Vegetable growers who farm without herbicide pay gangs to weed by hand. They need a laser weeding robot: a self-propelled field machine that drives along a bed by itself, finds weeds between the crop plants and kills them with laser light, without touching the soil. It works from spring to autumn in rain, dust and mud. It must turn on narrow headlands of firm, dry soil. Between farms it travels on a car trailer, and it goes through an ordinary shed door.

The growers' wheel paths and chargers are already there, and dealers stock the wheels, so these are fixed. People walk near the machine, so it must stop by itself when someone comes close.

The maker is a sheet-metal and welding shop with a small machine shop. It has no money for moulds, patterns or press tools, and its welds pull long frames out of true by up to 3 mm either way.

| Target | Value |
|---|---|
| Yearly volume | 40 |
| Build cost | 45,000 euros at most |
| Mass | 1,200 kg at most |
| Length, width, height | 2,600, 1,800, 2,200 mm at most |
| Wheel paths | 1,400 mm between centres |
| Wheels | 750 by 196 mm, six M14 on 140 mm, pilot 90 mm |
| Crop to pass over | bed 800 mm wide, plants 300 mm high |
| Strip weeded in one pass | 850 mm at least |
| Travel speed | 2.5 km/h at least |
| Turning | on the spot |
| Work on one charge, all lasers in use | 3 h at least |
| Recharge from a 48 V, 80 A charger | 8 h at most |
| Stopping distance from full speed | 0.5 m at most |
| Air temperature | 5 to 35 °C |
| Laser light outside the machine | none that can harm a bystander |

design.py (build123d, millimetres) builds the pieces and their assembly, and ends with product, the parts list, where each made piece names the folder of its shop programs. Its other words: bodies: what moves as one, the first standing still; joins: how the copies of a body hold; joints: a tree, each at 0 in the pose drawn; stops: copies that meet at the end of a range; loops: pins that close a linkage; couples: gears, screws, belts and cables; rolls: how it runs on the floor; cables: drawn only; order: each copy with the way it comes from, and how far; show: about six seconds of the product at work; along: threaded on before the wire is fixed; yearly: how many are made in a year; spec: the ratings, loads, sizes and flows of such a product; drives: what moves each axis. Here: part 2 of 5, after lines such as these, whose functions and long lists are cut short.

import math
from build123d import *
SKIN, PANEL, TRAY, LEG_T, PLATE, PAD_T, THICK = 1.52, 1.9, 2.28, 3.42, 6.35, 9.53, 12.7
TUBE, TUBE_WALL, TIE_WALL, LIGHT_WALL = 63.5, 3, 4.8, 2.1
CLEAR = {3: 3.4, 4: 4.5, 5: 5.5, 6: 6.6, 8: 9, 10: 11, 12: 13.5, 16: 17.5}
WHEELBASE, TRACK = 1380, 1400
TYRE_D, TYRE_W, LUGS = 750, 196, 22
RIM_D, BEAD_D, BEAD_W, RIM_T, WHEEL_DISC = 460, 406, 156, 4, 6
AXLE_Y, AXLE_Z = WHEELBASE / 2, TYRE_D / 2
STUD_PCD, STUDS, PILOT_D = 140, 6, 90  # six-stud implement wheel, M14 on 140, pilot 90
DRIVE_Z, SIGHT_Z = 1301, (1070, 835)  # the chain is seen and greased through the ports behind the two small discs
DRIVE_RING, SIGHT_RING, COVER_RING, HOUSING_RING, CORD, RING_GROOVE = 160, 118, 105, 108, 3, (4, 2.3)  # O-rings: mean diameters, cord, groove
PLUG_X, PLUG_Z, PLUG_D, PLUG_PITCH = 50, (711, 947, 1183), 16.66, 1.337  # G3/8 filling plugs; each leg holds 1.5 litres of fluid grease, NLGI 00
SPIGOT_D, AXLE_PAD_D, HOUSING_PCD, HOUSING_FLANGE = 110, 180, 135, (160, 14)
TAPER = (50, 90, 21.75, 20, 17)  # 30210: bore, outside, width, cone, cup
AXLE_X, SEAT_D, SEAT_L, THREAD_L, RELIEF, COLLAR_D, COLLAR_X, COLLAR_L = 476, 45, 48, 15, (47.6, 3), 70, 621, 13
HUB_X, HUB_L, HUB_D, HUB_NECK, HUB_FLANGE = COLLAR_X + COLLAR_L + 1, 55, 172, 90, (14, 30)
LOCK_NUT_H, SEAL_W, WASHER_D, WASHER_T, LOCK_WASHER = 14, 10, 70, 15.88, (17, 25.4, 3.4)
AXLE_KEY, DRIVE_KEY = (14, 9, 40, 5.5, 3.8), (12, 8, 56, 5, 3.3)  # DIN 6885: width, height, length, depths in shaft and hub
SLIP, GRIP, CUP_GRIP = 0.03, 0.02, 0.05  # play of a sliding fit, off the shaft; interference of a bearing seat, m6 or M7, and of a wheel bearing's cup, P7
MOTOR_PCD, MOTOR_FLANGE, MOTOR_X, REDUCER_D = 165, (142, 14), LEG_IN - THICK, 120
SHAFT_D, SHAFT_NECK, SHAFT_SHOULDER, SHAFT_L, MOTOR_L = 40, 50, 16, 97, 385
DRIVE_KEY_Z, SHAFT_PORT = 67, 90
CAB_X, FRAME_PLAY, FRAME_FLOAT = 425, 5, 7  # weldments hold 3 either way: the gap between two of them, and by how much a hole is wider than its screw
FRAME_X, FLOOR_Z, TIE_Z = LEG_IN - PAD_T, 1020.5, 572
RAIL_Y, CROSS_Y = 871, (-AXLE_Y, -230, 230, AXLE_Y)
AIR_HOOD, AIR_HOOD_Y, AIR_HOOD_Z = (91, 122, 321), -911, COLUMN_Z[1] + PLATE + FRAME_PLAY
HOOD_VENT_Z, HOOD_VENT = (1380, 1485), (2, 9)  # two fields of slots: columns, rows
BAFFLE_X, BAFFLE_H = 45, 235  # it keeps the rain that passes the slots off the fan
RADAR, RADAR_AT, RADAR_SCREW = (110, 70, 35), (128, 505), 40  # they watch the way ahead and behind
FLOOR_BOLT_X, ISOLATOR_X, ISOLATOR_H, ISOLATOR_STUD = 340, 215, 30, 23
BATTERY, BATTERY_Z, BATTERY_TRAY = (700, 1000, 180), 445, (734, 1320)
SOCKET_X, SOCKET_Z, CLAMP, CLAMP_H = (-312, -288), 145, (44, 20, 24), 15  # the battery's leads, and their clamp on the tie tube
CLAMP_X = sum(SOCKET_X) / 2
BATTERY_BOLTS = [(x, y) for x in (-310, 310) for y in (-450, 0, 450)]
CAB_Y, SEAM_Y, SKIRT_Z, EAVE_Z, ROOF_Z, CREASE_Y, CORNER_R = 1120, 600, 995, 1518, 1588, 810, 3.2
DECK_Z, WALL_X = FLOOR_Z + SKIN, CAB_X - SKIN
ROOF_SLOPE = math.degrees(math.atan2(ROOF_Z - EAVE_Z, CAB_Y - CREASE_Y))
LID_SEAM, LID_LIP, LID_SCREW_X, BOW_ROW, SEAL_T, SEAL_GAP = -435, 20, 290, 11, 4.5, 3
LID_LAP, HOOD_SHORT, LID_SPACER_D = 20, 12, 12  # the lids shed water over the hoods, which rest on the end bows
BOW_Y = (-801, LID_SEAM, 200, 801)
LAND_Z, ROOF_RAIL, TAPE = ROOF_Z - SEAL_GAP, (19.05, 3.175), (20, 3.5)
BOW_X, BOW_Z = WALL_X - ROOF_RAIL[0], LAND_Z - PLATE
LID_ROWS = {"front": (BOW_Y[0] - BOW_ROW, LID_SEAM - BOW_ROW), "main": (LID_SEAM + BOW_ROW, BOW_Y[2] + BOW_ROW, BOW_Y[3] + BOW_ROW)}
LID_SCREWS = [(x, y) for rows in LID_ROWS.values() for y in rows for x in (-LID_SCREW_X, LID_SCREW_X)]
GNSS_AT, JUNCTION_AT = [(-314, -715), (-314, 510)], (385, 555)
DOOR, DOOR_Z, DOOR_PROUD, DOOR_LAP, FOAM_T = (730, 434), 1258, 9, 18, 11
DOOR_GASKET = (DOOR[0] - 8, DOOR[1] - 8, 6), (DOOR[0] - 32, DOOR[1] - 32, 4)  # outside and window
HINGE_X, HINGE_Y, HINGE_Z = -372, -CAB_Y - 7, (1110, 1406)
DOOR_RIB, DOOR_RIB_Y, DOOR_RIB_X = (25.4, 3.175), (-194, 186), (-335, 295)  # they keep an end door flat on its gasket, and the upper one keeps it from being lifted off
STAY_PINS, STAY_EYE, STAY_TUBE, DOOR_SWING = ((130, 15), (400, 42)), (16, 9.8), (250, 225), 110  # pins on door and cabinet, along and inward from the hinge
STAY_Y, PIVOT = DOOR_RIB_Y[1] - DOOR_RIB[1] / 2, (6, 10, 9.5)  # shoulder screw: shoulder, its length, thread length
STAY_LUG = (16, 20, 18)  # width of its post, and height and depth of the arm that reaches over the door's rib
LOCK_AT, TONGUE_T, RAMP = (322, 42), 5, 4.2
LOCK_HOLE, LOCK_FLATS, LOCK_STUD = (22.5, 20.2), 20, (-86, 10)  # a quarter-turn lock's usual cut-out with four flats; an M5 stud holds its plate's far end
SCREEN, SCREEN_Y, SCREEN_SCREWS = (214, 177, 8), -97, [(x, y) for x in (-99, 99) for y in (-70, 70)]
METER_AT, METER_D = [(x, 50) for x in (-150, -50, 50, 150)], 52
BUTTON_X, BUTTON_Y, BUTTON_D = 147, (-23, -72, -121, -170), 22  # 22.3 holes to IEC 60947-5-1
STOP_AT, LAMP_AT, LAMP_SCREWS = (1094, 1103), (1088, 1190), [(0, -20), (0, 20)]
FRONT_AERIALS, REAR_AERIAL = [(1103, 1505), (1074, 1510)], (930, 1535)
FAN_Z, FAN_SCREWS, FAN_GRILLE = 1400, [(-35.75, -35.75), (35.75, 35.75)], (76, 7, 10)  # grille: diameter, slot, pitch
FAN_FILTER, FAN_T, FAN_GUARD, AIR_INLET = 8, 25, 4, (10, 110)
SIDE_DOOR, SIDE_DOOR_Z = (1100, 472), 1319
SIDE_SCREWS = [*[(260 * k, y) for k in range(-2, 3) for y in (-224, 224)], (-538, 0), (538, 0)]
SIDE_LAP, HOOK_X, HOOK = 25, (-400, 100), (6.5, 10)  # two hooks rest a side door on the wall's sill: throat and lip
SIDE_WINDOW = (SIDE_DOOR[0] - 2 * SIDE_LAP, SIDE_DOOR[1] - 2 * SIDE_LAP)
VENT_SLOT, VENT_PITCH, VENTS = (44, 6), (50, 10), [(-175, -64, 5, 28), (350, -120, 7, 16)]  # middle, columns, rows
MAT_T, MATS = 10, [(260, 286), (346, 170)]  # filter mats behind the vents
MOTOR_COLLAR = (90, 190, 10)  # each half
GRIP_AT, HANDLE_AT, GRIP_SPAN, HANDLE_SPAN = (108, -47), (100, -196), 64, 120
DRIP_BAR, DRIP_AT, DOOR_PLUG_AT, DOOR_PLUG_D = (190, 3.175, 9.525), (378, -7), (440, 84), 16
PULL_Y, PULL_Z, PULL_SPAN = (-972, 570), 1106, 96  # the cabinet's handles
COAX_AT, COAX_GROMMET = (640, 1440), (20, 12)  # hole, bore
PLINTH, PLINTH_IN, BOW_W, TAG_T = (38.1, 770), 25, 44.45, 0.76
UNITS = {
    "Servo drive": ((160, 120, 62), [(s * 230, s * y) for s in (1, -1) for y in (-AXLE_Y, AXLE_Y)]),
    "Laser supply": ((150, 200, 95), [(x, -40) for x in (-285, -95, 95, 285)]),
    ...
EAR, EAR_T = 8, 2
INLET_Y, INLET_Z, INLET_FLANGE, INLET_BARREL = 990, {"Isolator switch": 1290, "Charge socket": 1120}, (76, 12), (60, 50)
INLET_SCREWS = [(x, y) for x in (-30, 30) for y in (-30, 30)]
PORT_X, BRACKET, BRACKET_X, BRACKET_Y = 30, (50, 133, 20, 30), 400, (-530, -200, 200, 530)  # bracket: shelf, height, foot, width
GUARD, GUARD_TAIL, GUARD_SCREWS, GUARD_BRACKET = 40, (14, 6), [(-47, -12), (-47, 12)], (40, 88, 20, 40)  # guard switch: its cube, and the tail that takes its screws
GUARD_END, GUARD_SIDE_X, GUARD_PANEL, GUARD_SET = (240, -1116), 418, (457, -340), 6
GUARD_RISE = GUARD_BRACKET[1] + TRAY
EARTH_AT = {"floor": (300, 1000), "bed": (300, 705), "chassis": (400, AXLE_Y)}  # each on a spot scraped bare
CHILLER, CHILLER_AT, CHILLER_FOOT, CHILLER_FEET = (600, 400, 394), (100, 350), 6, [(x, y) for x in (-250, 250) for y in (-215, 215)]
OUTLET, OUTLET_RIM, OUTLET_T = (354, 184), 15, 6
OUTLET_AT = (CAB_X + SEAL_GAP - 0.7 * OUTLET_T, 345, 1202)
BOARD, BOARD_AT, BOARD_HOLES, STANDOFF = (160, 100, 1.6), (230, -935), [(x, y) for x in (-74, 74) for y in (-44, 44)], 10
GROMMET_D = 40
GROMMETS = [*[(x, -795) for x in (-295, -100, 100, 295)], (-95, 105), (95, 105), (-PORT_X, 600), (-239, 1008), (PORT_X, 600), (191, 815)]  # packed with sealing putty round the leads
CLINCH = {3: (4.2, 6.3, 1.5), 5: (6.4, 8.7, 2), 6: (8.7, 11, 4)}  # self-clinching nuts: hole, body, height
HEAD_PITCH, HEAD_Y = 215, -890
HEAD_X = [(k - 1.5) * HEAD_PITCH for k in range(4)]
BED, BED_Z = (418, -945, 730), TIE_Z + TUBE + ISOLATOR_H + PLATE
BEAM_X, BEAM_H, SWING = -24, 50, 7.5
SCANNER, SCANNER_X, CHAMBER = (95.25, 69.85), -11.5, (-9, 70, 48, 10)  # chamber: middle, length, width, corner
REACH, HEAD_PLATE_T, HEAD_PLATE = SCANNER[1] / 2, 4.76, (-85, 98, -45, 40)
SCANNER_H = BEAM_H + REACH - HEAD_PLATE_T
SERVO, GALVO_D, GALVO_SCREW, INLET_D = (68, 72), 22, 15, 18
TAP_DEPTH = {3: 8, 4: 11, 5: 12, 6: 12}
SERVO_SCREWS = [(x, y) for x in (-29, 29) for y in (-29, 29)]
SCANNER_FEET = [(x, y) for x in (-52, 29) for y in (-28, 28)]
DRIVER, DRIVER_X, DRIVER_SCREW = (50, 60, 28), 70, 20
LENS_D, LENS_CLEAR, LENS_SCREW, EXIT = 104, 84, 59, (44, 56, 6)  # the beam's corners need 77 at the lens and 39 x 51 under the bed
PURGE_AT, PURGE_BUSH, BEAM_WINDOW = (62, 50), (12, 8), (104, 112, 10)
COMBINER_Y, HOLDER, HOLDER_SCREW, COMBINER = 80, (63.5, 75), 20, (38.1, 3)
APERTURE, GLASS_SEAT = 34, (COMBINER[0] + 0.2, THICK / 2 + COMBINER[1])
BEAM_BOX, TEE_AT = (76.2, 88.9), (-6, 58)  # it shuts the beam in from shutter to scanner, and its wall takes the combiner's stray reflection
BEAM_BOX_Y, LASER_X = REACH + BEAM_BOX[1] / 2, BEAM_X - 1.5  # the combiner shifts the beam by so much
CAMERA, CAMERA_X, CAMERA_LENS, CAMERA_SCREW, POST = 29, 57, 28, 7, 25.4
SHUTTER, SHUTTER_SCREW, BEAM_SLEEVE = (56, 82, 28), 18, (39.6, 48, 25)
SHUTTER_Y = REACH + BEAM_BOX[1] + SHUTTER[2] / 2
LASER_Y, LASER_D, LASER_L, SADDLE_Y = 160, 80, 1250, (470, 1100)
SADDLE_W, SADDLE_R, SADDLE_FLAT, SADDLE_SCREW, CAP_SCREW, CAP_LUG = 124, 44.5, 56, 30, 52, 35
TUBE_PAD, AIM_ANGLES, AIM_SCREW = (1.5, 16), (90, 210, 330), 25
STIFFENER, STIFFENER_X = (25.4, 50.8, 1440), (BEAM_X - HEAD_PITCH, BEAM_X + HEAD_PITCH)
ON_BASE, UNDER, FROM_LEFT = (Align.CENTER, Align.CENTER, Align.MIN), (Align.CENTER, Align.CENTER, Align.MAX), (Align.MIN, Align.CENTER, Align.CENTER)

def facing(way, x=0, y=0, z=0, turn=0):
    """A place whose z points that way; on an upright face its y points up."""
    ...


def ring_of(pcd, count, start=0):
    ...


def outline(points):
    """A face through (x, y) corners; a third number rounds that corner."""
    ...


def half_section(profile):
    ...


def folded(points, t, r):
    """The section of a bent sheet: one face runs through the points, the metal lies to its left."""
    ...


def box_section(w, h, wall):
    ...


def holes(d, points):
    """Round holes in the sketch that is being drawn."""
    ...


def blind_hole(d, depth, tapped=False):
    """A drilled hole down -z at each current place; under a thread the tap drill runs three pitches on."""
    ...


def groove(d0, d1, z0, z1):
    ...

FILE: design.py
# ---------------------------------------------------------------- Cabinet

def end_shell(side_holes):
    """An end of the cabinet, looking toward -y. side_holes: side, distance from the machine's middle, height and diameter."""
    deep, high, eave = CAB_Y - SEAM_Y, ROOF_Z - SKIRT_Z, EAVE_Z - SKIRT_Z
    with BuildPart() as shell:
        extrude(folded([(-CAB_X, deep), (-CAB_X, 0), (CAB_X, 0), (CAB_X, deep)], SKIN, CORNER_R), LAND_Z - SKIRT_Z, (0, 0, 1))
        with BuildSketch(Plane.YZ):
            Polygon((0, eave), (10, eave), (10, eave + 10 * math.tan(math.radians(ROOF_SLOPE))), (CAB_Y - CREASE_Y, high), (0, high), align=None)
            with Locations((CAB_Y - RAIL_Y - FRAME_PLAY, 0)):
                Rectangle(deep, FLOOR_Z - SKIRT_Z, align=(Align.MIN, Align.MIN))
            with Locations((CAB_Y - AXLE_Y, DRIVE_Z - SKIRT_Z)):
                RectangleRounded(MOTOR_FLANGE[0] + 6, MOTOR_FLANGE[0] + 6, 8)  # the gearmotor passes
        extrude(amount=CAB_X, both=True, mode=Mode.SUBTRACT)
        with BuildSketch(facing("-Y", z=DOOR_Z - SKIRT_Z)):
            RectangleRounded(DOOR[0] - 2 * DOOR_LAP, DOOR[1] - 2 * DOOR_LAP, 8)
        extrude(amount=-SKIN, mode=Mode.SUBTRACT)
        for side, y, z, d in [(-1, *STOP_AT, BUTTON_D + 0.3), (1, *STOP_AT, BUTTON_D + 0.3), *side_holes]:
            with Locations(facing("+X", side * CAB_X, CAB_Y - y, z - SKIRT_Z)):
                Hole(d / 2, 2 * SKIN)
    return shell.part


def lamp_holes(side):
    return [(side, *LAMP_AT, 10), *[(side, LAMP_AT[0], LAMP_AT[1] + z, CLEAR[5]) for _, z in LAMP_SCREWS]]


def make_front_shell():
    fan_screws = [(side, -AIR_HOOD_Y + side * y, FAN_Z + z, 3.3) for side in (-1, 1) for y, z in FAN_SCREWS]
    pull_screws = [(side, -PULL_Y[0], PULL_Z + s * PULL_SPAN / 2, CLEAR[5]) for side in (-1, 1) for s in (-1, 1)]
    bent = end_shell([*lamp_holes(-1), *[(1, y, z, 8.3) for y, z in FRONT_AERIALS], (-1, *FRONT_AERIALS[1], 8.3), *fan_screws, *pull_screws])
    d, slot, pitch = FAN_GRILLE
    with BuildPart() as shell:
        add(bent)
        with BuildSketch(Plane.YZ):
            for z in [k * pitch for k in range(-3, 4)]:
                with Locations((CAB_Y + AIR_HOOD_Y, FAN_Z - SKIRT_Z + z)):
                    SlotOverall(round(math.sqrt(d ** 2 - 4 * z ** 2)), slot)
        extrude(amount=CAB_X, both=True, mode=Mode.SUBTRACT)
    return shell.part


def make_rear_shell():
    cut_out = [(0, 0, INLET_BARREL[0] + 1), *[(y, z, CLEAR[5]) for y, z in INLET_SCREWS]]
    inlets = [(1, INLET_Y + y, at + z, d) for at in INLET_Z.values() for y, z, d in cut_out]
    return end_shell([*lamp_holes(-1), *lamp_holes(1), (1, *REAR_AERIAL, 8.3), (-1, *COAX_AT, COAX_GROMMET[0]), *inlets])


def make_side_wall():
    with BuildPart() as wall:
        Box(SKIN, 2 * SEAM_Y, LAND_Z - FLOOR_Z, align=(Align.MAX, Align.CENTER, Align.MIN))
        with BuildSketch(facing("+X", z=SIDE_DOOR_Z - FLOOR_Z)):
            RectangleRounded(*SIDE_WINDOW, 10)
            with Locations(*SIDE_SCREWS):
                Circle(CLINCH[5][0] / 2)
            with Locations((PULL_Y[1], PULL_Z - SIDE_DOOR_Z)), GridLocations(0, PULL_SPAN, 1, 2):
                Circle(CLEAR[5] / 2)
        extrude(amount=-SKIN, mode=Mode.SUBTRACT)
    return wall.part


def unit_ears(name):
    (_, wide, _), places = UNITS[name]
    return [(x, y + s * (wide / 2 + EAR)) for x, y in places for s in (-1, 1)]


FLOOR = (2 * WALL_X, 2 * (CAB_Y - SKIN))
FLOOR_NOTCH, FLOOR_HOLE = 6, 6 + FRAME_FLOAT
DRAIN_D, DRAINS = 8, [(x, y) for x in (-405, 405) for y in (-1108, 1108)]  # behind the skirts, clear of the optical bay
FLOOR_BOLTS = [(x, y) for x in (-FLOOR_BOLT_X, FLOOR_BOLT_X) for y in CROSS_Y]
UNIT_EARS = [p for name in UNITS for p in unit_ears(name)]
CHILLER_SCREWS = [(CHILLER_AT[0] + x, CHILLER_AT[1] + y) for x, y in CHILLER_FEET]
FLOOR_NUTS = {3: [(BOARD_AT[0] + x, BOARD_AT[1] + y) for x, y in BOARD_HOLES], 5: UNIT_EARS, 6: [*CHILLER_SCREWS, EARTH_AT["floor"]]}


def make_floor():
    with BuildPart() as floor:
        with BuildSketch():
            Rectangle(*FLOOR)
            with GridLocations(*FLOOR, 2, 2):
                Rectangle(2 * FLOOR_NOTCH, 2 * FLOOR_NOTCH, mode=Mode.SUBTRACT)
            holes(GROMMET_D, GROMMETS)
            holes(FLOOR_HOLE, FLOOR_BOLTS)
            holes(DRAIN_D, DRAINS)
            for d, places in FLOOR_NUTS.items():
                holes(CLINCH[d][0], places)
        extrude(amount=SKIN)
    return floor.part


def make_cable_bracket():
    """The looms lie on its shelf and are tied through its slots; the ties aren't drawn"""
    shelf, high, foot, wide = BRACKET
    with BuildPart() as bracket:
        extrude(Plane.XZ * folded([(-shelf, high), (0, high), (0, 0), (foot, 0)], SKIN, SKIN), wide / 2, both=True)
        with BuildSketch(Plane.XY.offset(high)):
            with Locations((-shelf / 2 - 3, 0)), GridLocations(28, 0, 2, 1):
                SlotOverall(10, 3, rotation=90)
        extrude(amount=SKIN, mode=Mode.SUBTRACT)
    return bracket.part


GUARD_BACK = GUARD + GUARD_TAIL[0] + 6
BRACKET_SCREWS = [(-GUARD_BACK - x, y, GUARD_RISE) for x, y in GUARD_SCREWS]


def make_switch_bracket():
    shelf, high, foot, wide = GUARD_BRACKET
    with BuildPart() as bracket:
        extrude(Plane.XZ * folded([(-shelf, high), (0, high), (0, 0), (foot, 0)], TRAY, TRAY), wide / 2, both=True)
        with Locations(*BRACKET_SCREWS):
            Hole(4 / 2)
    return bracket.part


def make_outlet_seal():
    """It leads the chiller's warm air into the left side door's wide vent."""
    with BuildPart() as seal:
        with BuildSketch():
            RectangleRounded(*OUTLET, 10)
            RectangleRounded(OUTLET[0] - 2 * OUTLET_RIM, OUTLET[1] - 2 * OUTLET_RIM, 4, mode=Mode.SUBTRACT)
        extrude(amount=OUTLET_T)
    return seal.part


def make_motor_collar():
    """Two halves close the cabinet's wall round a reducer; they are stuck on once the chain is set."""
    wide, high, thick = MOTOR_COLLAR
    with BuildPart() as collar:
        with BuildSketch():
            Rectangle(wide, high, align=(Align.MIN, Align.CENTER))
            Circle(REDUCER_D / 2 - 1, mode=Mode.SUBTRACT)
        extrude(amount=thick)
    return collar.part


def make_plinth():
    with BuildPart() as plinth:
        extrude(Plane.YZ * box_section(PLINTH[0], TUBE, LIGHT_WALL), PLINTH[1] / 2, both=True)
    return plinth.part


def make_hood():
    long = math.hypot(CAB_Y - CREASE_Y, ROOF_Z - EAVE_Z) - HOOD_SHORT
    with BuildPart() as hood:
        extrude(outline([(-CAB_X, 0, CORNER_R + SKIN), (CAB_X, 0, CORNER_R + SKIN), (CAB_X, long), (-CAB_X, long)]), SKIN, (0, 0, 1))
    return hood.part


BOW_HOLES = [(x, y) for x in (-LID_SCREW_X, LID_SCREW_X) for y in (-BOW_ROW, BOW_ROW)]


def make_roof_bow():
    with BuildPart() as bow:
        with BuildSketch():
            Rectangle(2 * BOW_X, BOW_W)
            holes(6, BOW_HOLES)
        extrude(amount=PLATE)
    return bow.part


ROOF_RAIL_L = 2 * BOW_Y[-1] + BOW_W


def make_roof_rail():
    with BuildPart() as rail:
        Box(ROOF_RAIL[0], ROOF_RAIL_L, ROOF_RAIL[1], align=UNDER)
    return rail.part


def make_roof_seal():
    """One run of tape on each rail and two on each bow, kneaded into one. It reaches the walls' outer faces, so the lids' seam drains outside them."""
    wide, thick = TAPE
    with BuildPart() as seal:
        with BuildSketch():
            with GridLocations(2 * CAB_X - wide, 0, 2, 1):
                Rectangle(wide, 2 * BOW_Y[-1])
            with Locations(*[(0, y) for y in BOW_Y]):
                Rectangle(2 * CAB_X, 2 * wide)
            holes(LID_SPACER_D, LID_SCREWS)
        extrude(amount=thick)
    return seal.part


def lid(y0, y1, crease, rows, antennas):
    half = CAB_X + 2 * SKIN
    with BuildPart() as sheet:
        extrude(Plane.XZ.offset(-y0) * folded([(half, -LID_LIP), (half, SKIN), (-half, SKIN), (-half, -LID_LIP)], SKIN, SKIN), y1 - y0, (0, 1, 0))
        with Locations((0, crease)):
            Box(2 * CAB_X, 2 * LID_LAP, SKIN, align=ON_BASE)
        with Locations(*[(x, y) for x in (-LID_SCREW_X, LID_SCREW_X) for y in rows]):
            Hole(CLEAR[6] / 2)
        with Locations(*antennas):
            Hole(16.5 / 2)
    return sheet.part


def make_front_lid():
    return lid(-CREASE_Y, LID_SEAM - 1, -CREASE_Y, LID_ROWS["front"], GNSS_AT[:1])


def make_main_lid():
    return lid(LID_SEAM + 1, CREASE_Y, CREASE_Y, LID_ROWS["main"], [GNSS_AT[1], JUNCTION_AT])


def make_air_hood():
    (deep, wide, high), corner = AIR_HOOD, 2 * SKIN
    with BuildPart() as hood:
        extrude(folded([(0, -wide / 2), (deep, -wide / 2), (deep, wide / 2), (0, wide / 2)], SKIN, SKIN), high - corner, (0, 0, 1))
        extrude(Plane.XZ * folded([(deep, 0), (deep, high), (0, high)], SKIN, SKIN), wide / 2 - corner, both=True)
        with BuildSketch(facing("+X", deep, 0, -AIR_HOOD_Z)):
            with Locations(*[(0, z) for z in HOOD_VENT_Z]), GridLocations(*VENT_PITCH, *HOOD_VENT):
                SlotOverall(*VENT_SLOT)
        extrude(amount=-SKIN, mode=Mode.SUBTRACT)
    return hood.part


def make_hood_baffle():
    with BuildPart() as baffle:
        Box(AIR_HOOD[1] - 2 * SKIN, BAFFLE_H, SKIN, align=(Align.CENTER, Align.MAX, Align.MIN))
    return baffle.part


def door_pan(cut_outs):
    """A pan whose outer face lies on z = 0."""
    (wide, high), lip, corner = DOOR, 1 - DOOR_PROUD, 2 * SKIN
    with BuildPart() as pan:
        extrude(Plane.XZ * folded([(wide / 2, lip), (wide / 2, 0), (-wide / 2, 0), (-wide / 2, lip)], SKIN, SKIN), high / 2 - corner, both=True)
        extrude(Plane.YZ * folded([(high / 2, lip), (high / 2, 0), (-high / 2, 0), (-high / 2, lip)], SKIN, SKIN), wide / 2 - corner, both=True)
        with BuildSketch(Pos(*LOCK_AT)):
            Circle(LOCK_HOLE[0] / 2)
            Rectangle(LOCK_HOLE[1], LOCK_HOLE[1], mode=Mode.INTERSECT)
            with Locations((0, LOCK_STUD[0])):
                Circle(CLEAR[5] / 2)
        extrude(amount=-SKIN, mode=Mode.SUBTRACT)
        if cut_outs:
            extrude(cut_outs, -SKIN, mode=Mode.SUBTRACT)
    return pan.part


def make_control_door():
    with BuildSketch() as cut_outs:
        with Locations((0, SCREEN_Y)):
            RectangleRounded(SCREEN[0] - 32, SCREEN[1] - 25, 2)
            with Locations(*SCREEN_SCREWS):
                Circle(CLEAR[4] / 2)
        with Locations(*METER_AT):
            Circle(METER_D / 2 + 0.25)
        with Locations(*[(x, y) for x in (-BUTTON_X, BUTTON_X) for y in BUTTON_Y]):
            Circle(BUTTON_D / 2 + 0.15)
    return door_pan(cut_outs.sketch)


def make_rear_door():
    return door_pan(None)


HINGE_IN = DOOR_PROUD + CAB_Y + HINGE_Y  # the hinge's axis lies so far behind a door's face
RIB_L, POST_L = DOOR_RIB_X[1] - DOOR_RIB_X[0] + 10, DOOR_RIB_Y[1] - DOOR_RIB_Y[0] - DOOR_RIB[1]
RIB_PIN = (HINGE_X + STAY_PINS[0][0] - DOOR_RIB_X[0], SKIN - HINGE_IN - STAY_PINS[0][1])


def door_bar(long, pins=()):
    """A flat bar that stands on edge behind a door's skin."""
    with BuildPart() as bar:
        Box(long, DOOR_RIB[1], DOOR_RIB[0], align=(Align.MIN, Align.CENTER, Align.MAX))
        for x, z in pins:
            with Locations(facing("+Y", x, 0, z)):
                Hole(5.1 / 2)
    return bar.part


def make_door_rib():
    return door_bar(RIB_L, [RIB_PIN])


def make_door_post():
    return door_bar(POST_L)


def make_stay_lug():
    """Its origin is the stay's pin; its arm is welded behind the shell, over the door's opening."""
    (post, rise, arm), reach = STAY_LUG, STAY_PINS[1][1] + HINGE_IN - DOOR_PROUD - SKIN
    with BuildPart() as lug:
        extrude(outline([(-post / 2, 0), (post / 2, 0), (post / 2, rise, 3), (reach, rise), (reach, rise + arm), (-post / 2, rise + arm, 8)]), THICK / 2, both=True)
        with Locations(facing("-Y")):
            blind_hole(5, TAP_DEPTH[5], tapped=True)
    return lug.part


def make_door_gasket():
    with BuildPart() as gasket:
        with BuildSketch():
            RectangleRounded(*DOOR_GASKET[0])
            RectangleRounded(*DOOR_GASKET[1], mode=Mode.SUBTRACT)
        extrude(amount=FOAM_T)
    return gasket.part


FITTING_SCREWS = [(x + s * span / 2, y) for (x, y), span in ((GRIP_AT, GRIP_SPAN), (HANDLE_AT, HANDLE_SPAN)) for s in (-1, 1)]


def make_side_door():
    with BuildPart() as door:
        with BuildSketch():
            Rectangle(*SIDE_DOOR)
            holes(CLEAR[5], SIDE_SCREWS + FITTING_SCREWS)
            holes(DOOR_PLUG_D, [DOOR_PLUG_AT])
            for x, y, columns, rows in VENTS:
                with Locations((x, y)), GridLocations(*VENT_PITCH, columns, rows):
                    SlotOverall(*VENT_SLOT, mode=Mode.SUBTRACT)
        extrude(amount=PANEL)
    return door.part


def make_drip_bar():
    with BuildPart() as bar:
        Box(*DRIP_BAR, align=ON_BASE)
    return bar.part


def make_side_gasket():
    with BuildPart() as gasket:
        with BuildSketch():
            RectangleRounded(SIDE_DOOR[0] - 2, SIDE_DOOR[1] - 2, 4)
            RectangleRounded(SIDE_WINDOW[0] + 2, SIDE_WINDOW[1] + 2, 10, mode=Mode.SUBTRACT)
            holes(9.5, SIDE_SCREWS)  # they keep the spacers when the door is off
        extrude(amount=SEAL_T)
    return gasket.part


def make_door_hook():
    throat, lip = HOOK
    with BuildPart() as hook:
        extrude(outline([(0, 0), (throat, 0), (throat, 4 - lip), (throat + 2, -lip), (throat + 8, -lip), (throat + 8, 10), (0, 24)]), PLATE, (0, 0, 1))
    return hook.part


def make_interface_board():
    with BuildPart() as board:
        with BuildSketch():
            Rectangle(*BOARD[:2])
            holes(3.2, BOARD_HOLES)
        extrude(amount=BOARD[2])
    return board.part


# ---------------------------------------------------------------- Optics

HOLDER_FEET = [(BEAM_X + x, COMBINER_Y + y) for x, y in ring_of(2 * HOLDER_SCREW, 2, 45)]
SHUTTER_FEET = [(LASER_X + s * SHUTTER_SCREW, SHUTTER_Y) for s in (-1, 1)]
CAMERA_FEET = [(CAMERA_X + s * CAMERA_SCREW, COMBINER_Y) for s in (-1, 1)]
LENS_FEET = [(-LENS_SCREW, 0), (LENS_SCREW, 0)]
SADDLE_FEET = [(LASER_X + s * SADDLE_SCREW, y) for y in SADDLE_Y for s in (-1, 1)]
DRIVER_FEET = [(DRIVER_X, -DRIVER_SCREW), (DRIVER_X, DRIVER_SCREW)]
ISOLATORS = [(x, y) for x in (-ISOLATOR_X, ISOLATOR_X) for y in (-AXLE_Y, AXLE_Y)]


def make_optical_bed():
    half, front, rear = BED
    with BuildPart() as bed:
        with BuildSketch():
            add(outline([(-half, front, 10), (half, front, 10), (half, rear, 10), (-half, rear, 10)]))
            with Locations(*ISOLATORS):
                SlotOverall(8 + FRAME_FLOAT, CLEAR[8], rotation=90, mode=Mode.SUBTRACT)
            holes(6, [EARTH_AT["bed"]])
            with Locations(*[(x, HEAD_Y) for x in HEAD_X]):
                RectangleRounded(*EXIT, mode=Mode.SUBTRACT)
                holes(CLEAR[6], SCANNER_FEET)
                holes(CLEAR[4], HOLDER_FEET + SHUTTER_FEET + CAMERA_FEET + SADDLE_FEET)
                holes(4, LENS_FEET)
                holes(PURGE_BUSH[0], [PURGE_AT])
                for y, long in ((345, 150), (785, 530), (1335, 370)):
                    with Locations((BEAM_X + 10, y)):
                        RectangleRounded(110, long, 20, mode=Mode.SUBTRACT)
        extrude(amount=PLATE)
    return bed.part


def make_bed_stiffener():
    with BuildPart() as stiffener:
        extrude(Plane.XZ * box_section(*STIFFENER[:2], TUBE_WALL), STIFFENER[2] / 2, both=True)
    return stiffener.part


def make_scanner_body():
    with BuildPart() as body:
        with BuildSketch():
            with Locations((SCANNER_X, 0)):
                Rectangle(*SCANNER)
            with Locations((CHAMBER[0], 0)):
                RectangleRounded(*CHAMBER[1:], mode=Mode.SUBTRACT)
        extrude(amount=SCANNER_H)
        with Locations(*[facing("-Z", x, y) for x, y in SCANNER_FEET]):
            blind_hole(6, TAP_DEPTH[6], tapped=True)
        with Locations(*[(BEAM_X + x, y, SCANNER_H) for x, y in SERVO_SCREWS]):
            blind_hole(4, TAP_DEPTH[4], tapped=True)
        with Locations(facing("-Y", 0, -REACH, BEAM_H)):
            Hole(GALVO_D / 2, 15)
            with Locations((-GALVO_SCREW, 0), (GALVO_SCREW, 0)):
                blind_hole(3, TAP_DEPTH[3], tapped=True)
        with Locations(facing("+Y", BEAM_X, REACH, BEAM_H)):
            Hole(INLET_D / 2, 15)
    return body.part


def make_head_plate():
    x0, x1, y0, y1 = HEAD_PLATE
    with BuildPart() as plate:
        with BuildSketch():
            add(outline([(x0, y0, 4), (x1, y0, 4), (x1, y1, 4), (x0, y1, 4)]))
            holes(GALVO_D + 0.3, [(BEAM_X, 0)])
            holes(CLEAR[4], [(BEAM_X + x, y) for x, y in SERVO_SCREWS] + DRIVER_FEET)
        extrude(amount=HEAD_PLATE_T)
    return plate.part


def make_combiner_holder():
    with BuildPart() as holder:
        with BuildSketch():
            Rectangle(*HOLDER, align=(Align.CENTER, Align.MIN))
        extrude(amount=-THICK)
        with Locations((0, BEAM_H)):
            CounterBoreHole(APERTURE / 2, GLASS_SEAT[0] / 2, GLASS_SEAT[1])
        with Locations(*[facing(way, x, y, -THICK / 2) for way, y in (("-Y", 0), ("+Y", HOLDER[1])) for x in (-HOLDER_SCREW, HOLDER_SCREW)]):
            blind_hole(4, TAP_DEPTH[4], tapped=True)
    return holder.part


BOX_PORTS = [("-Y", (0, -BEAM_BOX[1] / 2, BEAM_H), INLET_D), ("+Y", (0, BEAM_BOX[1] / 2, BEAM_H), INLET_D),
             ("+X", (BEAM_BOX[0] / 2, COMBINER_Y - BEAM_BOX_Y, BEAM_H), CAMERA_LENS + 0.5)]  # to the scanner, the shutter and the camera


def make_beam_box():
    with BuildPart() as box:
        extrude(box_section(*BEAM_BOX, TUBE_WALL), HOLDER[1])
        for way, at, d in BOX_PORTS:
            with Locations(facing(way, *at)):
                Hole(d / 2, 2 * TUBE_WALL)
    return box.part


def make_beam_box_lid():
    with BuildPart() as plate:
        with BuildSketch():
            with Locations((BEAM_X, BEAM_BOX_Y)):
                RectangleRounded(BEAM_BOX[0] - 0.6, BEAM_BOX[1] - 0.6, 2 * TUBE_WALL)
            holes(CLEAR[4], HOLDER_FEET)
            holes(5, [TEE_AT])
        extrude(amount=HEAD_PLATE_T)
    return plate.part


def make_camera_post():
    with BuildPart() as post:
        with BuildSketch():
            Rectangle(POST, POST)
            holes(CLEAR[4], [(-CAMERA_SCREW, 0), (CAMERA_SCREW, 0)])
        extrude(amount=BEAM_H - CAMERA / 2)
    return post.part


def aim_place(angle, r):
    """A place in a ring's middle plane that looks away from the tube."""
    return Rot(0, 0, angle) * facing("+X", r)


def make_tube_saddle():
    """Its origin is the tube's axis; its flanks stand square to the two lower screws."""
    slope, half = math.radians(360 - AIM_ANGLES[2]), SADDLE_W / 2
    foot, shoulder = (SADDLE_FLAT - BEAM_H * math.sin(slope)) / math.cos(slope), (half * math.cos(slope) - SADDLE_FLAT) / math.sin(slope)
    with BuildPart() as saddle:
        with BuildSketch():
            Polygon((-half, 0), (-half, shoulder), (-foot, -BEAM_H), (foot, -BEAM_H), (half, shoulder), (half, 0), align=None)
            Circle(SADDLE_R, mode=Mode.SUBTRACT)
        extrude(amount=THICK / 2, both=True)
        with Locations(*[aim_place(angle, SADDLE_FLAT) for angle in AIM_ANGLES[1:]]):
            Hole(6 / 2, 15)
        with Locations(facing("+Y", -CAP_SCREW), facing("+Y", CAP_SCREW)):
            blind_hole(5, TAP_DEPTH[5], tapped=True)
        with Locations(facing("-Y", -SADDLE_SCREW, -BEAM_H), facing("-Y", SADDLE_SCREW, -BEAM_H)):
            blind_hole(4, TAP_DEPTH[4], tapped=True)
    return saddle.part


def make_tube_cap():
    half = SADDLE_W / 2
    with BuildPart() as cap:
        with BuildSketch():
            side = [(half, 0), (half, CAP_LUG, 2), (CAP_SCREW - 7, CAP_LUG), (20, SADDLE_FLAT, 10)]
            add(outline([*side, *[(-x, *rest) for x, *rest in side[::-1]]]))
            Circle(SADDLE_R, mode=Mode.SUBTRACT)
        extrude(amount=THICK / 2, both=True)
        with Locations(aim_place(AIM_ANGLES[0], SADDLE_FLAT)):
            Hole(6 / 2, 15)
        with Locations(facing("+Y", -CAP_SCREW), facing("+Y", CAP_SCREW)):
            Hole(CLEAR[5] / 2)
    return cap.part


# ---------------------------------------------------------------- Standard parts

def shank(d, length):
    return half_section([(0, 0), (d / 2, 0), (d / 2, -length, 0.6), (0, -length)])


def hexagon(af, z=0):
    with BuildSketch(Plane.XY.offset(z)) as section:
        RegularPolygon(af / 2, 6, major_radius=False)
    return section.sketch


def make_socket_screw(d, length):
    head, key = {3: (5.5, 2.5), 4: (7, 3), 5: (8.5, 4), 6: (10, 5), 8: (13, 6), 10: (16, 8)}[d]
    with BuildPart() as screw:
        revolve(shank(d, length), Axis.Z)
        revolve(half_section([(0, 0), (head / 2, 0), (head / 2, d, d / 10), (0, d)]), Axis.Z)
        extrude(hexagon(key, d), -0.55 * d, mode=Mode.SUBTRACT)
    return screw.part


def make_button_screw(d, length):
    head, high, key = {4: (7.6, 2.2, 2.5), 5: (9.5, 2.75, 3), 6: (10.5, 3.3, 4)}[d]
    with BuildPart() as screw:
        revolve(shank(d, length), Axis.Z)
        revolve(half_section([(0, 0), (head / 2, 0), (head / 2, 0.15 * high), (0.42 * head, 0.55 * high), (0.26 * head, high), (0, high)]), Axis.Z)
        extrude(hexagon(key, high), -0.6 * high, mode=Mode.SUBTRACT)
    return screw.part


def make_tapping_screw(d, length):
    with BuildPart() as screw:
        revolve(shank(d, length), Axis.Z)
        revolve(half_section([(0, 0), (4, 0), (4, 3.1, 1.2), (0, 3.1)]), Axis.Z)
        with Locations((0, 0, 3.1)):
            Box(4.4, 0.9, 4, mode=Mode.SUBTRACT)
            Box(0.9, 4.4, 4, mode=Mode.SUBTRACT)
    return screw.part


def make_hex_bolt(d, length):
    af, high = {10: (16, 6.4), 12: (18, 7.5), 14: (21, 8.8), 16: (24, 10)}[d]
    with BuildPart() as bolt:
        extrude(hexagon(af), high)
        revolve(half_section([(0, 0), (0.6 * af, 0), (0.6 * af, high, 0.1 * af), (0, high)]), Axis.Z, mode=Mode.INTERSECT)
        revolve(shank(d, length), Axis.Z)
    return bolt.part


def make_flange_bolt(length):
    """M12 to DIN 6921"""
    with BuildPart() as bolt:
        revolve(half_section([(0, 0), (13.3, 0), (13.3, 1.8), (8, 4), (0, 4)]), Axis.Z)
        extrude(hexagon(16), 11.5)
        revolve(shank(12, length), Axis.Z)
    return bolt.part


def make_nut(d, af, high, flange=0):
    with BuildPart() as nut:
        extrude(hexagon(af), high)
        if flange:
            Cone(flange / 2, af / 2, high / 4, align=ON_BASE)
        Hole(d / 2)
    return nut.part


def make_ring(bore, outside, high):
    with BuildPart() as ring:
        revolve(groove(bore, outside, 0, high), Axis.Z)
    return ring.part


def make_clinch_nut(d):
    hole, body, high = CLINCH[d]
    with BuildPart() as nut:
        revolve(half_section([(d / 2, -0.9), (hole / 2, -0.9), (hole / 2, 0), (body / 2, 0), (body / 2, high), (d / 2, high)]), Axis.Z)
    return nut.part


def make_nylon_nut(d):
    af, high, whole = {5: (8, 4.7, 6.2), 8: (13, 6.8, 9.2), 10: (16, 8.4, 11.4)}[d]
    with BuildPart() as nut:
        extrude(hexagon(af), high)
        with Locations((0, 0, high)):
            Cone(0.47 * af, 0.4 * af, whole - high, align=ON_BASE)
        Hole(d / 2)
    return nut.part


LUG_HOLE = 6.4  # hole in the palm
LUG_B = 14  # palm width
LUG_T = 2  # palm thickness
LUG_L = 34  # length overall
LUG_TUBE = 9  # tube diameter
LUG_INNER = 7  # tube bore

LUG_BARREL = 13  # tube length for the crimp


def make_earth_lug():
    end = LUG_L - LUG_B / 2
    with BuildPart() as lug:
        with BuildSketch():
            Circle(LUG_B / 2)
            with Locations((LUG_B / 4, 0)):
                Rectangle(LUG_B / 2 + 0.2, LUG_B)
            Circle(LUG_HOLE / 2, mode=Mode.SUBTRACT)
        extrude(amount=LUG_T)
        with BuildSketch(Plane.YZ.offset(LUG_B / 2)):  # the flat palm opens into the tube
            with Locations((0, LUG_T / 2)):
                RectangleRounded(LUG_B, LUG_T, 0.2 * LUG_T)
        with BuildSketch(Plane.YZ.offset(end - LUG_BARREL)):
            with Locations((0, LUG_TUBE / 2)):
                RectangleRounded(LUG_TUBE, LUG_TUBE, LUG_TUBE / 2 - 0.02)  # as good as round
        loft()
        with BuildSketch(Plane.YZ.offset(end - LUG_BARREL)):
            with Locations((0, LUG_TUBE / 2)):
                Circle(LUG_TUBE / 2)
        extrude(amount=LUG_BARREL)
        with BuildSketch(Plane.YZ.offset(end)):
            with Locations((0, LUG_TUBE / 2)):
                Circle(LUG_INNER / 2)
        extrude(amount=-LUG_BARREL, mode=Mode.SUBTRACT)
        with Locations((end - LUG_BARREL + 1.3, 0, LUG_TUBE)):
            Cylinder(0.8, LUG_TUBE, mode=Mode.SUBTRACT)  # to see that the wire is home
    return lug.part


def make_pivot_screw():
    """Shoulder screw to ISO 7379; its origin is the shoulder's seat."""
    d, long, thread_l = PIVOT
    with BuildPart() as screw:
        revolve(shank(5, thread_l), Axis.Z)
        revolve(half_section([(0, 0), ((d - SLIP) / 2, 0), ((d - SLIP) / 2, long), (5, long), (5, long + 4.5, 0.4), (0, long + 4.5)]), Axis.Z)
        extrude(hexagon(3, long + 4.5), -2.4, mode=Mode.SUBTRACT)
    return screw.part


def make_aiming_screw():
    with BuildPart() as screw:
        revolve(shank(6, AIM_SCREW), Axis.Z)
        revolve(half_section([(0, 0), (8, 0, 0.5), (8, 5, 0.5), (0, 5)]), Axis.Z)
    return screw.part


def make_lead_clamp():
    with BuildPart() as clamp:
        Box(*CLAMP, align=ON_BASE)
        Hole(CLEAR[5] / 2)
        with Locations(*[facing("+Y", x - CLAMP_X, 0, CLAMP_H) for x in SOCKET_X]):
            Hole(12 / 2)
    return clamp.part


def make_purge_tee():
    with BuildPart() as tee:
        revolve(shank(5, 4), Axis.Z)
        extrude(hexagon(10), 6)
        Cylinder(4, 14, align=ON_BASE)
        with Locations(facing("+X", z=14)):
            Cylinder(6, 40)
            Hole(4 / 2)
        with Locations((0, 0, 5)):
            Hole(2 / 2, 9)
    return tee.part


def make_filter_mat(k):
    with BuildPart() as mat:
        Box(*MATS[k], MAT_T, align=ON_BASE)
    return mat.part


def make_dowel(d, length):
    with BuildPart() as dowel:
        revolve(half_section([(0, 0), (d / 2, 0, d / 10), (d / 2, length, d / 10), (0, length)]), Axis.Z)
    return dowel.part


def make_key(key):
    with BuildPart() as bar:
        with BuildSketch():
            SlotOverall(key[2], key[0], rotation=90)
        extrude(amount=key[1])
    return bar.part


def make_o_ring(mean):
    with BuildPart() as ring:
        Torus(mean / 2, CORD / 2)
    return ring.part


def make_taper_cup():
    with BuildPart() as cup:
        revolve(half_section([(36.8, 0), (TAPER[1] / 2, 0, 1.5), (TAPER[1] / 2, TAPER[4]), (41.7, TAPER[4])]), Axis.Z)
    return cup.part


def make_taper_cone():
    bore, _, wide, cone, _ = TAPER
    with BuildPart() as ring:
        revolve(half_section([(bore / 2, wide - cone), (30, wide - cone), (30, 4.6), (33.4, 17.6), (34, 17.6), (34, wide), (bore / 2, wide, 1.5)]), Axis.Z)
        with PolarLocations(35.1, 20), Locations(Location((0, 0, 10.7), (0, 14.2, 0))):
            Cone(4.4, 4.8, 13)
    return ring.part


def make_shaft_seal():
    r, out = COLLAR_D / 2, TAPER[1] / 2
    with BuildPart() as seal:
        revolve(half_section([(r, 0.4), (r + 2, 0), (out, 0, 0.7), (out, SEAL_W, 0.7), (out - 2.6, SEAL_W), (out - 2.6, 2.8), (r + 3, 2.8), (r + 3.6, 8.8),
                              (r + 2.3, 9.5), (r, 7.2), (r + 2, 2.6), (r, 1)]), Axis.Z)
    return seal.part


def make_lock_nut():
    with BuildPart() as nut:
        revolve(half_section([(TAPER[0] / 2, 0), (31, 0), (35, 2), (35, LOCK_NUT_H, 2), (TAPER[0] / 2, LOCK_NUT_H)]), Axis.Z)
        with PolarLocations(35, 4):
            Box(5, 6, 3 * LOCK_NUT_H, mode=Mode.SUBTRACT)
    return nut.part


def make_plug(high):
    with BuildPart() as plug:
        revolve(shank(PLUG_D, 12), Axis.Z)
        Cylinder(22 / 2, 3, align=ON_BASE)
        extrude(hexagon(17), high)
    return plug.part


def make_isolator():
    with BuildPart() as mount:
        revolve(half_section([(0, 0), (20, 0), (20, 2.5), (18.5, ISOLATOR_H / 2), (20, ISOLATOR_H - 2.5), (20, ISOLATOR_H), (0, ISOLATOR_H)]), Axis.Z)
        revolve(shank(8, ISOLATOR_STUD), Axis.Z)
        revolve(half_section([(0, ISOLATOR_H), (4, ISOLATOR_H), (4, ISOLATOR_H + ISOLATOR_STUD, 0.6), (0, ISOLATOR_H + ISOLATOR_STUD)]), Axis.Z)
    return mount.part


def make_grommet(hole, bore):
    """Its inner lip is a cone, which leads it into the hole."""
    lip = 0.6 * hole
    with BuildPart() as grommet:
        revolve(half_section([(bore / 2, -3, 0.5), (hole / 2 - 0.5, -3), (hole / 2 + 0.8, 0), (hole / 2, 0), (hole / 2, SKIN), (lip, SKIN),
                              (lip, SKIN + 2.2, 0.8), (bore / 2, SKIN + 2.2, 0.5)]), Axis.Z)
    return grommet.part


def make_hose_bush():
    hole, bore = PURGE_BUSH
    with BuildPart() as bush:
        revolve(half_section([(bore / 2, -2), (hole / 2 - 0.5, -2), (hole / 2 + 0.6, 0), (hole / 2, 0), (hole / 2, PLATE), (hole / 2 + 2, PLATE),
                              (hole / 2 + 2, PLATE + 2, 0.8), (bore / 2, PLATE + 2, 0.5)]), Axis.Z)
    return bush.part


def make_standoff():
    with BuildPart() as standoff:
        extrude(hexagon(5.5), STANDOFF)
        revolve(shank(3, 6), Axis.Z)
        with Locations((0, 0, STANDOFF)):
            Hole(3 / 2, 6)
    return standoff.part


def make_hinge_pin():
    with BuildPart() as half:
        revolve(Plane.XZ * outline([(0, -30), (6, -30, 4), (6, 0), (3.5, 0), (3.5, 20, 1), (0, 20)]), Axis.Z)
        with Locations((0, 4, -13)):
            Box(9, 6, 22)  # weld lug
    return half.part


def make_hinge_barrel():
    with BuildPart() as half:
        revolve(Plane.XZ * outline([(3.55, 0), (6, 0), (6, 30, 4), (0, 30), (0, 22), (3.55, 22)]), Axis.Z)
        with Locations((5.5, 2.5, 15)):
            Box(3, 3, 20)  # weld lug
    return half.part


def stay_pins(swing):
    """Where the stay's two pins stand with the door so far open, in the door's own x and z."""
    (a, b), (c, d) = STAY_PINS
    return [Vector(HINGE_X, 0, -HINGE_IN) + v for v in (Vector(a, 0, -b).rotate(Axis.Y, -swing), Vector(c, 0, -d))]


STAY_SHUT, STAY_OPEN = [(b - a).length for a, b in (stay_pins(0), stay_pins(DOOR_SWING))]


def make_stay_tube():
    """The rod's shoe rubs in it, and meets its narrow mouth when the door is open; the shoe's spring isn't drawn"""
    (wide, thick), (long, bore) = STAY_EYE, STAY_TUBE
    with BuildPart() as tube:
        with BuildSketch():
            Circle(wide / 2)
            Rectangle(long, wide, align=(Align.MIN, Align.CENTER))
            Circle(PIVOT[0] / 2 + 0.05, mode=Mode.SUBTRACT)
        extrude(amount=thick)
        with Locations((12, 0, thick / 2)):
            Box(bore - 12, 12.1, 6.1, align=FROM_LEFT, mode=Mode.SUBTRACT)
            Box(long, 8.1, 6.1, align=FROM_LEFT, mode=Mode.SUBTRACT)
    return tube.part


def make_stay_rod():
    (wide, thick), tail = STAY_EYE, 16
    with BuildPart() as rod:
        with Locations((tail, 0, thick / 2)):
            Box(STAY_SHUT - tail, 8, 6, align=FROM_LEFT)
            Box(STAY_TUBE[1] - (STAY_OPEN - STAY_SHUT) - tail, 12, 6, align=FROM_LEFT)
        with Locations((STAY_SHUT, 0, thick / 2)):
            Cylinder(wide / 2, thick)
            Hole(PIVOT[0] / 2 + 0.05)
    return rod.part


# ---------------------------------------------------------------- Wheels and gearmotors, bought

LUG_ROWS = [(-8, 0, 0.5, 8), (12, 2.0, 0.5, 11), (40, 5.6, 3, 13), (68, 8.4, 8, 13), (93, 10, 20, 13)]  # across, degrees round, drop of its top, half width


def make_tyre():
    r, w, bead, half = TYRE_D / 2, TYRE_W / 2, BEAD_D / 2, BEAD_W / 2
    with BuildPart(mode=Mode.PRIVATE) as lug:
        for z, angle, drop, wide in LUG_ROWS:
            with BuildSketch(Plane.XY.offset(z)):
                Polygon((r - 80, -wide - 8), (r - drop, -wide), (r - drop, wide), (r - 80, wide + 8), align=None, rotation=angle)
        loft()
    with BuildPart() as tyre:
        with BuildSketch(Plane.XZ):
            with BuildLine():
                Polyline((RIM_D / 2, half + 3), (RIM_D / 2 - 4, half), (bead, half), (bead, -half), (RIM_D / 2 - 4, -half), (RIM_D / 2, -half - 3))
                Spline((RIM_D / 2, -half - 3), (r - 120, 3 - w), (r - 92, -w), (r - 50, 7 - w), (r - 26, 36 - w), (r - 18, 0),
                       (r - 26, w - 36), (r - 50, w - 7), (r - 92, w), (r - 120, w - 3), (RIM_D / 2, half + 3))
            make_face()
        revolve(axis=Axis.Z)
        add([lug.part.rotate(Axis.Z, 360 * k / LUGS) for k in range(LUGS)])
        add([lug.part.mirror(Plane.XY).rotate(Axis.Z, 360 * (k + 0.5) / LUGS) for k in range(LUGS)])
        revolve(Plane.XZ * outline([(bead - 1, 14 - half), (r - 120, 14 - half), (r - 95, 16 - w, 20), (r - 42, 30 - w, 35), (r - 42, w - 30, 35),
                                    (r - 95, w - 16, 20), (r - 120, half - 14), (bead - 1, half - 14)]), Axis.Z, mode=Mode.SUBTRACT)
    return tyre.part


WHEEL_FACE = HUB_X + HUB_FLANGE[1] - TRACK / 2


def make_rim():
    bead, half, well = BEAD_D / 2, BEAD_W / 2, BEAD_D / 2 - 20
    side = [(RIM_D / 2, half + 15), (RIM_D / 2 - 6, half), (bead, half), (bead, half - 32), (well, half - 48)]
    with BuildPart() as rim:
        revolve(Plane.XZ * folded([*[(r, -z) for r, z in side], *side[::-1]], RIM_T, 0.5), Axis.Z)
        revolve(Plane.XZ * folded([(PILOT_D / 2, WHEEL_FACE), (98, WHEEL_FACE), (140, WHEEL_FACE + 26), (well - 2, WHEEL_FACE + 30)], WHEEL_DISC, 10), Axis.Z)
        with Locations(*ring_of(STUD_PCD, STUDS)):
            Hole(15 / 2)
        with Locations(Location((bead - 14, 0, half - 40), (0, -40, 0))):
            Cylinder(4.5, 38, align=ON_BASE)  # valve
    return rim.part


def make_reducer_case():
    side, thick = MOTOR_FLANGE
    with BuildPart() as case:
        with BuildSketch():
            RectangleRounded(side, side, 14)
            holes(CLEAR[10], ring_of(MOTOR_PCD, 4, 45))
        extrude(amount=-thick)
        revolve(half_section([(0, 12), (SPIGOT_D / 2 - SLIP, 12, 1), (SPIGOT_D / 2 - SLIP, 0), (REDUCER_D / 2, 0), (REDUCER_D / 2, -118, 2), (0, -118)]), Axis.Z)
        with BuildSketch(Plane.XY.offset(-118)):
            RectangleRounded(112, 112, 16)
        extrude(amount=-32)
        with Locations((0, 0, 12)):
            Hole((SHAFT_NECK + 0.1) / 2, 72)
    return case.part


def make_reducer_shaft():
    r = (SHAFT_D - SLIP) / 2
    with BuildPart() as shaft:
        revolve(half_section([(0, -59.9), (SHAFT_NECK / 2, -59.9), (SHAFT_NECK / 2, SHAFT_SHOULDER), (r, SHAFT_SHOULDER), (r, SHAFT_L, 1), (0, SHAFT_L)]), Axis.Z)
        with BuildSketch(facing("+X", SHAFT_D / 2 - DRIVE_KEY[3], 0, DRIVE_KEY_Z)):
            SlotOverall(DRIVE_KEY[2], DRIVE_KEY[0], rotation=90)
        extrude(amount=DRIVE_KEY[1], mode=Mode.SUBTRACT)
    return shaft.part


def make_servo_motor():
    with BuildPart() as motor:
        with BuildSketch(Plane.XY.offset(-150)):
            RectangleRounded(110, 110, 18)
        extrude(amount=-150)
        with BuildSketch(Plane.XY.offset(-165)):
            with PolarLocations(55, 4), GridLocations(0, 14, 1, 5):
                Rectangle(6, 6)
        extrude(amount=-95, mode=Mode.SUBTRACT)
        with Locations(facing("-Y", 0, -55, -280)):
            Cylinder(14, 22, align=ON_BASE)  # power plug
    return motor.part


def make_motor_brake():
    with BuildPart() as brake:
        revolve(half_section([(0, -300), (52, -300), (52, -350, 3), (0, -350)]), Axis.Z)
        with Locations(facing("+Y", 0, 50, -325)):
            Cylinder(4, 45, align=ON_BASE)  # hand release
        with Locations(facing("-Y", 0, -50, -325)):
            Cylinder(7, 20, align=ON_BASE)  # the coil's plug
    return brake.part


def make_motor_encoder():
    with BuildPart() as encoder:
        revolve(half_section([(0, -350), (40, -350), (40, -MOTOR_L, 5), (0, -MOTOR_L)]), Axis.Z)
        with Locations(facing("-Y", 0, -38, -365)):
            Cylinder(9, 20, align=ON_BASE)  # encoder plug
    return encoder.part


# ---------------------------------------------------------------- Electrics, bought

def unit(name, fins=0):
    """Each bought unit on the floor is a case of its size on two ears, with one terminal strip for its plugs and studs"""
    long, wide, high = UNITS[name][0]
    with BuildPart() as case:
        with BuildSketch():
            RectangleRounded(min(long - 10, 60), wide + 4 * EAR, 4)
            holes(CLEAR[5], [(0, -wide / 2 - EAR), (0, wide / 2 + EAR)])
        extrude(amount=EAR_T)
        with BuildSketch():
            RectangleRounded(long, wide, 4)
        extrude(amount=high)
        with Locations((0, 14 - wide / 2, high)):
            Box(long - 12, 16, 10, align=ON_BASE)
        if fins:
            with BuildSketch(Plane.XY.offset(high)):
                with Locations((0, 15)), GridLocations((long - 10) / fins, 0, fins, 1):
                    Rectangle(0.55 * (long - 10) / fins, wide - 30)
            extrude(amount=-14, mode=Mode.SUBTRACT)
    return case.part


def make_purge_blower():
    long, wide, high = UNITS["Purge blower"][0]
    with BuildPart() as blower:
        add(unit("Purge blower"))
        with Locations((0, 18, high)):
            Cylinder(48, 70, align=ON_BASE)  # filter cartridge
    return blower.part


def inlet_case():
    """Flange, gasket and the barrel that covers the studs as one solid"""
    side, thick = INLET_FLANGE
    with BuildPart() as case:
        with BuildSketch():
            RectangleRounded(side, side, 8)
        extrude(amount=thick)
        Cylinder(INLET_BARREL[0] / 2, INLET_BARREL[1], align=UNDER)
        with Locations(*INLET_SCREWS):
            Hole(5 / 2, 8)
    return case.part


def make_isolator_switch():
    with BuildPart() as switch:
        add(inlet_case())
        with Locations((0, 0, INLET_FLANGE[1])):
            Cylinder(32, 8, align=ON_BASE)
        with BuildSketch():
            SlotOverall(62, 14, rotation=90)
        extrude(amount=42)
        with Locations(facing("+X", 0, 14, 31)):
            Hole(8 / 2)  # for a padlock
    return switch.part


def make_charge_socket():
    with BuildPart() as socket:
        add(inlet_case())
        revolve(half_section([(0, 0), (31, 0), (31, 28), (34, 28), (34, 36, 2), (0, 36)]), Axis.Z)
        with Locations(facing("+X", 0, 34, 29)):
            Cylinder(5, 30)  # hinge
        with Locations((0, -36, 31)):
            Box(18, 12, 4)  # finger tab
    return socket.part


def make_chiller():
    long, wide, high = CHILLER
    outlet = Vector(*OUTLET_AT) - Vector(*CHILLER_AT, DECK_Z)
    with BuildPart() as chiller:
        with BuildSketch():
            with Locations(*[(x, math.copysign(wide / 2, y)) for x, y in CHILLER_FEET]):
                RectangleRounded(40, 54, 6)
            holes(CLEAR[6], CHILLER_FEET)
        extrude(amount=CHILLER_FOOT)
        with BuildSketch(Plane.XY.offset(CHILLER_FOOT)):
            RectangleRounded(long, wide, 12)
        extrude(amount=high)
        with BuildSketch(facing("-X", -long / 2, 0, high / 2)):
            with GridLocations(0, 24, 1, 13):
                Rectangle(wide - 70, 13)  # the condenser's intake
        extrude(amount=-8, mode=Mode.SUBTRACT)
        with BuildSketch(facing("+X", *outlet)):
            RectangleRounded(*OUTLET, 10)
            RectangleRounded(OUTLET[0] - 2 * OUTLET_RIM, OUTLET[1] - 2 * OUTLET_RIM, 4, mode=Mode.SUBTRACT)  # the blower's outlet
        extrude(amount=long / 2 - outlet.X)
        with Locations((-200, 120, CHILLER_FOOT + high)):
            Cylinder(28, 18, align=ON_BASE)  # filler cap
        with Locations(*[facing("+Y", x - CHILLER_AT[0], wide / 2, 90) for x in (-PORT_X, PORT_X)]):
            Cylinder(9, 14, align=ON_BASE)  # push-in couplings, flow and return
    return chiller.part


def make_battery():
    long, wide, high = BATTERY
    with BuildPart() as pack:
        with BuildSketch():
            RectangleRounded(long, wide, 12)
        extrude(amount=high)
        chamfer(pack.edges().group_by(Axis.Z)[-1], 4)
        with Locations(*[facing("+Y", x, wide / 2, SOCKET_Z) for x in SOCKET_X]):
            Cylinder(11, 24, align=ON_BASE)  # keyed power sockets
        with Locations(*BATTERY_BOLTS):
            Hole(8 / 2, 16)
    return pack.part


def make_fan():
    with BuildPart() as fan:
        with BuildSketch():
            RectangleRounded(80, 80, 5)
            Circle(38, mode=Mode.SUBTRACT)
            holes(4.5, ring_of(2 * math.hypot(*FAN_SCREWS[0]), 4, 45))
        extrude(amount=FAN_T)
        Cylinder(17, 23, align=ON_BASE)
        with PolarLocations(27, 7), Locations(Location((0, 0, 12), (35, 0, 0))):
            Box(24, 20, 1.2)
    return fan.part


def make_fan_filter():
    """Frame and washable mat as one solid"""
    with BuildPart() as cassette:
        with BuildSketch():
            RectangleRounded(82, 82, 5)
            holes(4.5, FAN_SCREWS)
        extrude(amount=FAN_FILTER)
        with Locations((0, 0, 0), (0, 0, FAN_FILTER)):
            Cylinder(38, 3, mode=Mode.SUBTRACT)
    return cassette.part


def make_fan_guard():
    d, slot, pitch = FAN_GRILLE
    with BuildPart() as guard:
        with BuildSketch():
            RectangleRounded(80, 80, 5)
            holes(4.5, FAN_SCREWS)
            for y in [k * pitch for k in range(-3, 4)]:
                with Locations((0, y)):
                    SlotOverall(round(math.sqrt(d ** 2 - 4 * y ** 2)) - 2, slot + 1, mode=Mode.SUBTRACT)
        extrude(amount=FAN_GUARD)
    return guard.part


def make_guard_switch():
    """Its face looks toward +x."""
    tail, thick = GUARD_TAIL
    with BuildPart() as switch:
        Box(GUARD, GUARD, GUARD, align=(Align.MAX, Align.CENTER, Align.MIN))
        Box(GUARD + tail, GUARD, thick, align=(Align.MAX, Align.CENTER, Align.MIN))
        with BuildSketch():
            with Locations(*GUARD_SCREWS):
                SlotCenterToCenter(GUARD_SET, CLEAR[4])
        extrude(amount=thick, mode=Mode.SUBTRACT)
    return switch.part


def make_safety_radar():
    wide, high, deep = RADAR
    with BuildPart() as radar:
        with BuildSketch():
            RectangleRounded(wide, high, 10)
        extrude(amount=deep)
        fillet(radar.edges().group_by(Axis.Z)[-1], 6)
        with Locations((-RADAR_SCREW, 0), (RADAR_SCREW, 0)):
            Hole(5 / 2, 10)
    return radar.part


def panel_barrel(d, length):
    return half_section([(0, 0), (d / 2, 0), (d / 2, -16), (d / 2 - 1, -16), (d / 2 - 1, -length, 1), (0, -length)])


def make_push_button():
    with BuildPart() as button:
        revolve(panel_barrel(BUTTON_D, 45), Axis.Z)
        revolve(half_section([(0, 0), (15, 0), (15, 10, 2), (11.5, 10), (11.5, 12, 1), (0, 12)]), Axis.Z)
    return button.part


def make_selector():
    with BuildPart() as selector:
        revolve(panel_barrel(BUTTON_D, 45), Axis.Z)
        revolve(half_section([(0, 0), (14, 0), (14, 9, 2), (0, 9)]), Axis.Z)
        with BuildSketch():
            SlotOverall(26, 7, rotation=90)
        extrude(amount=22)
    return selector.part


def make_key_switch():
    with BuildPart() as switch:
        revolve(panel_barrel(BUTTON_D, 45), Axis.Z)
        revolve(half_section([(0, 0), (14, 0), (14, 9, 2), (9, 9), (9, 12, 1), (0, 12)]), Axis.Z)
        extrude(Plane.YZ * outline([(-10, 13, 3), (-4, 11), (4, 11), (10, 13, 3), (10, 28, 7), (-10, 28, 7)]), 2, both=True)  # the key
    return switch.part
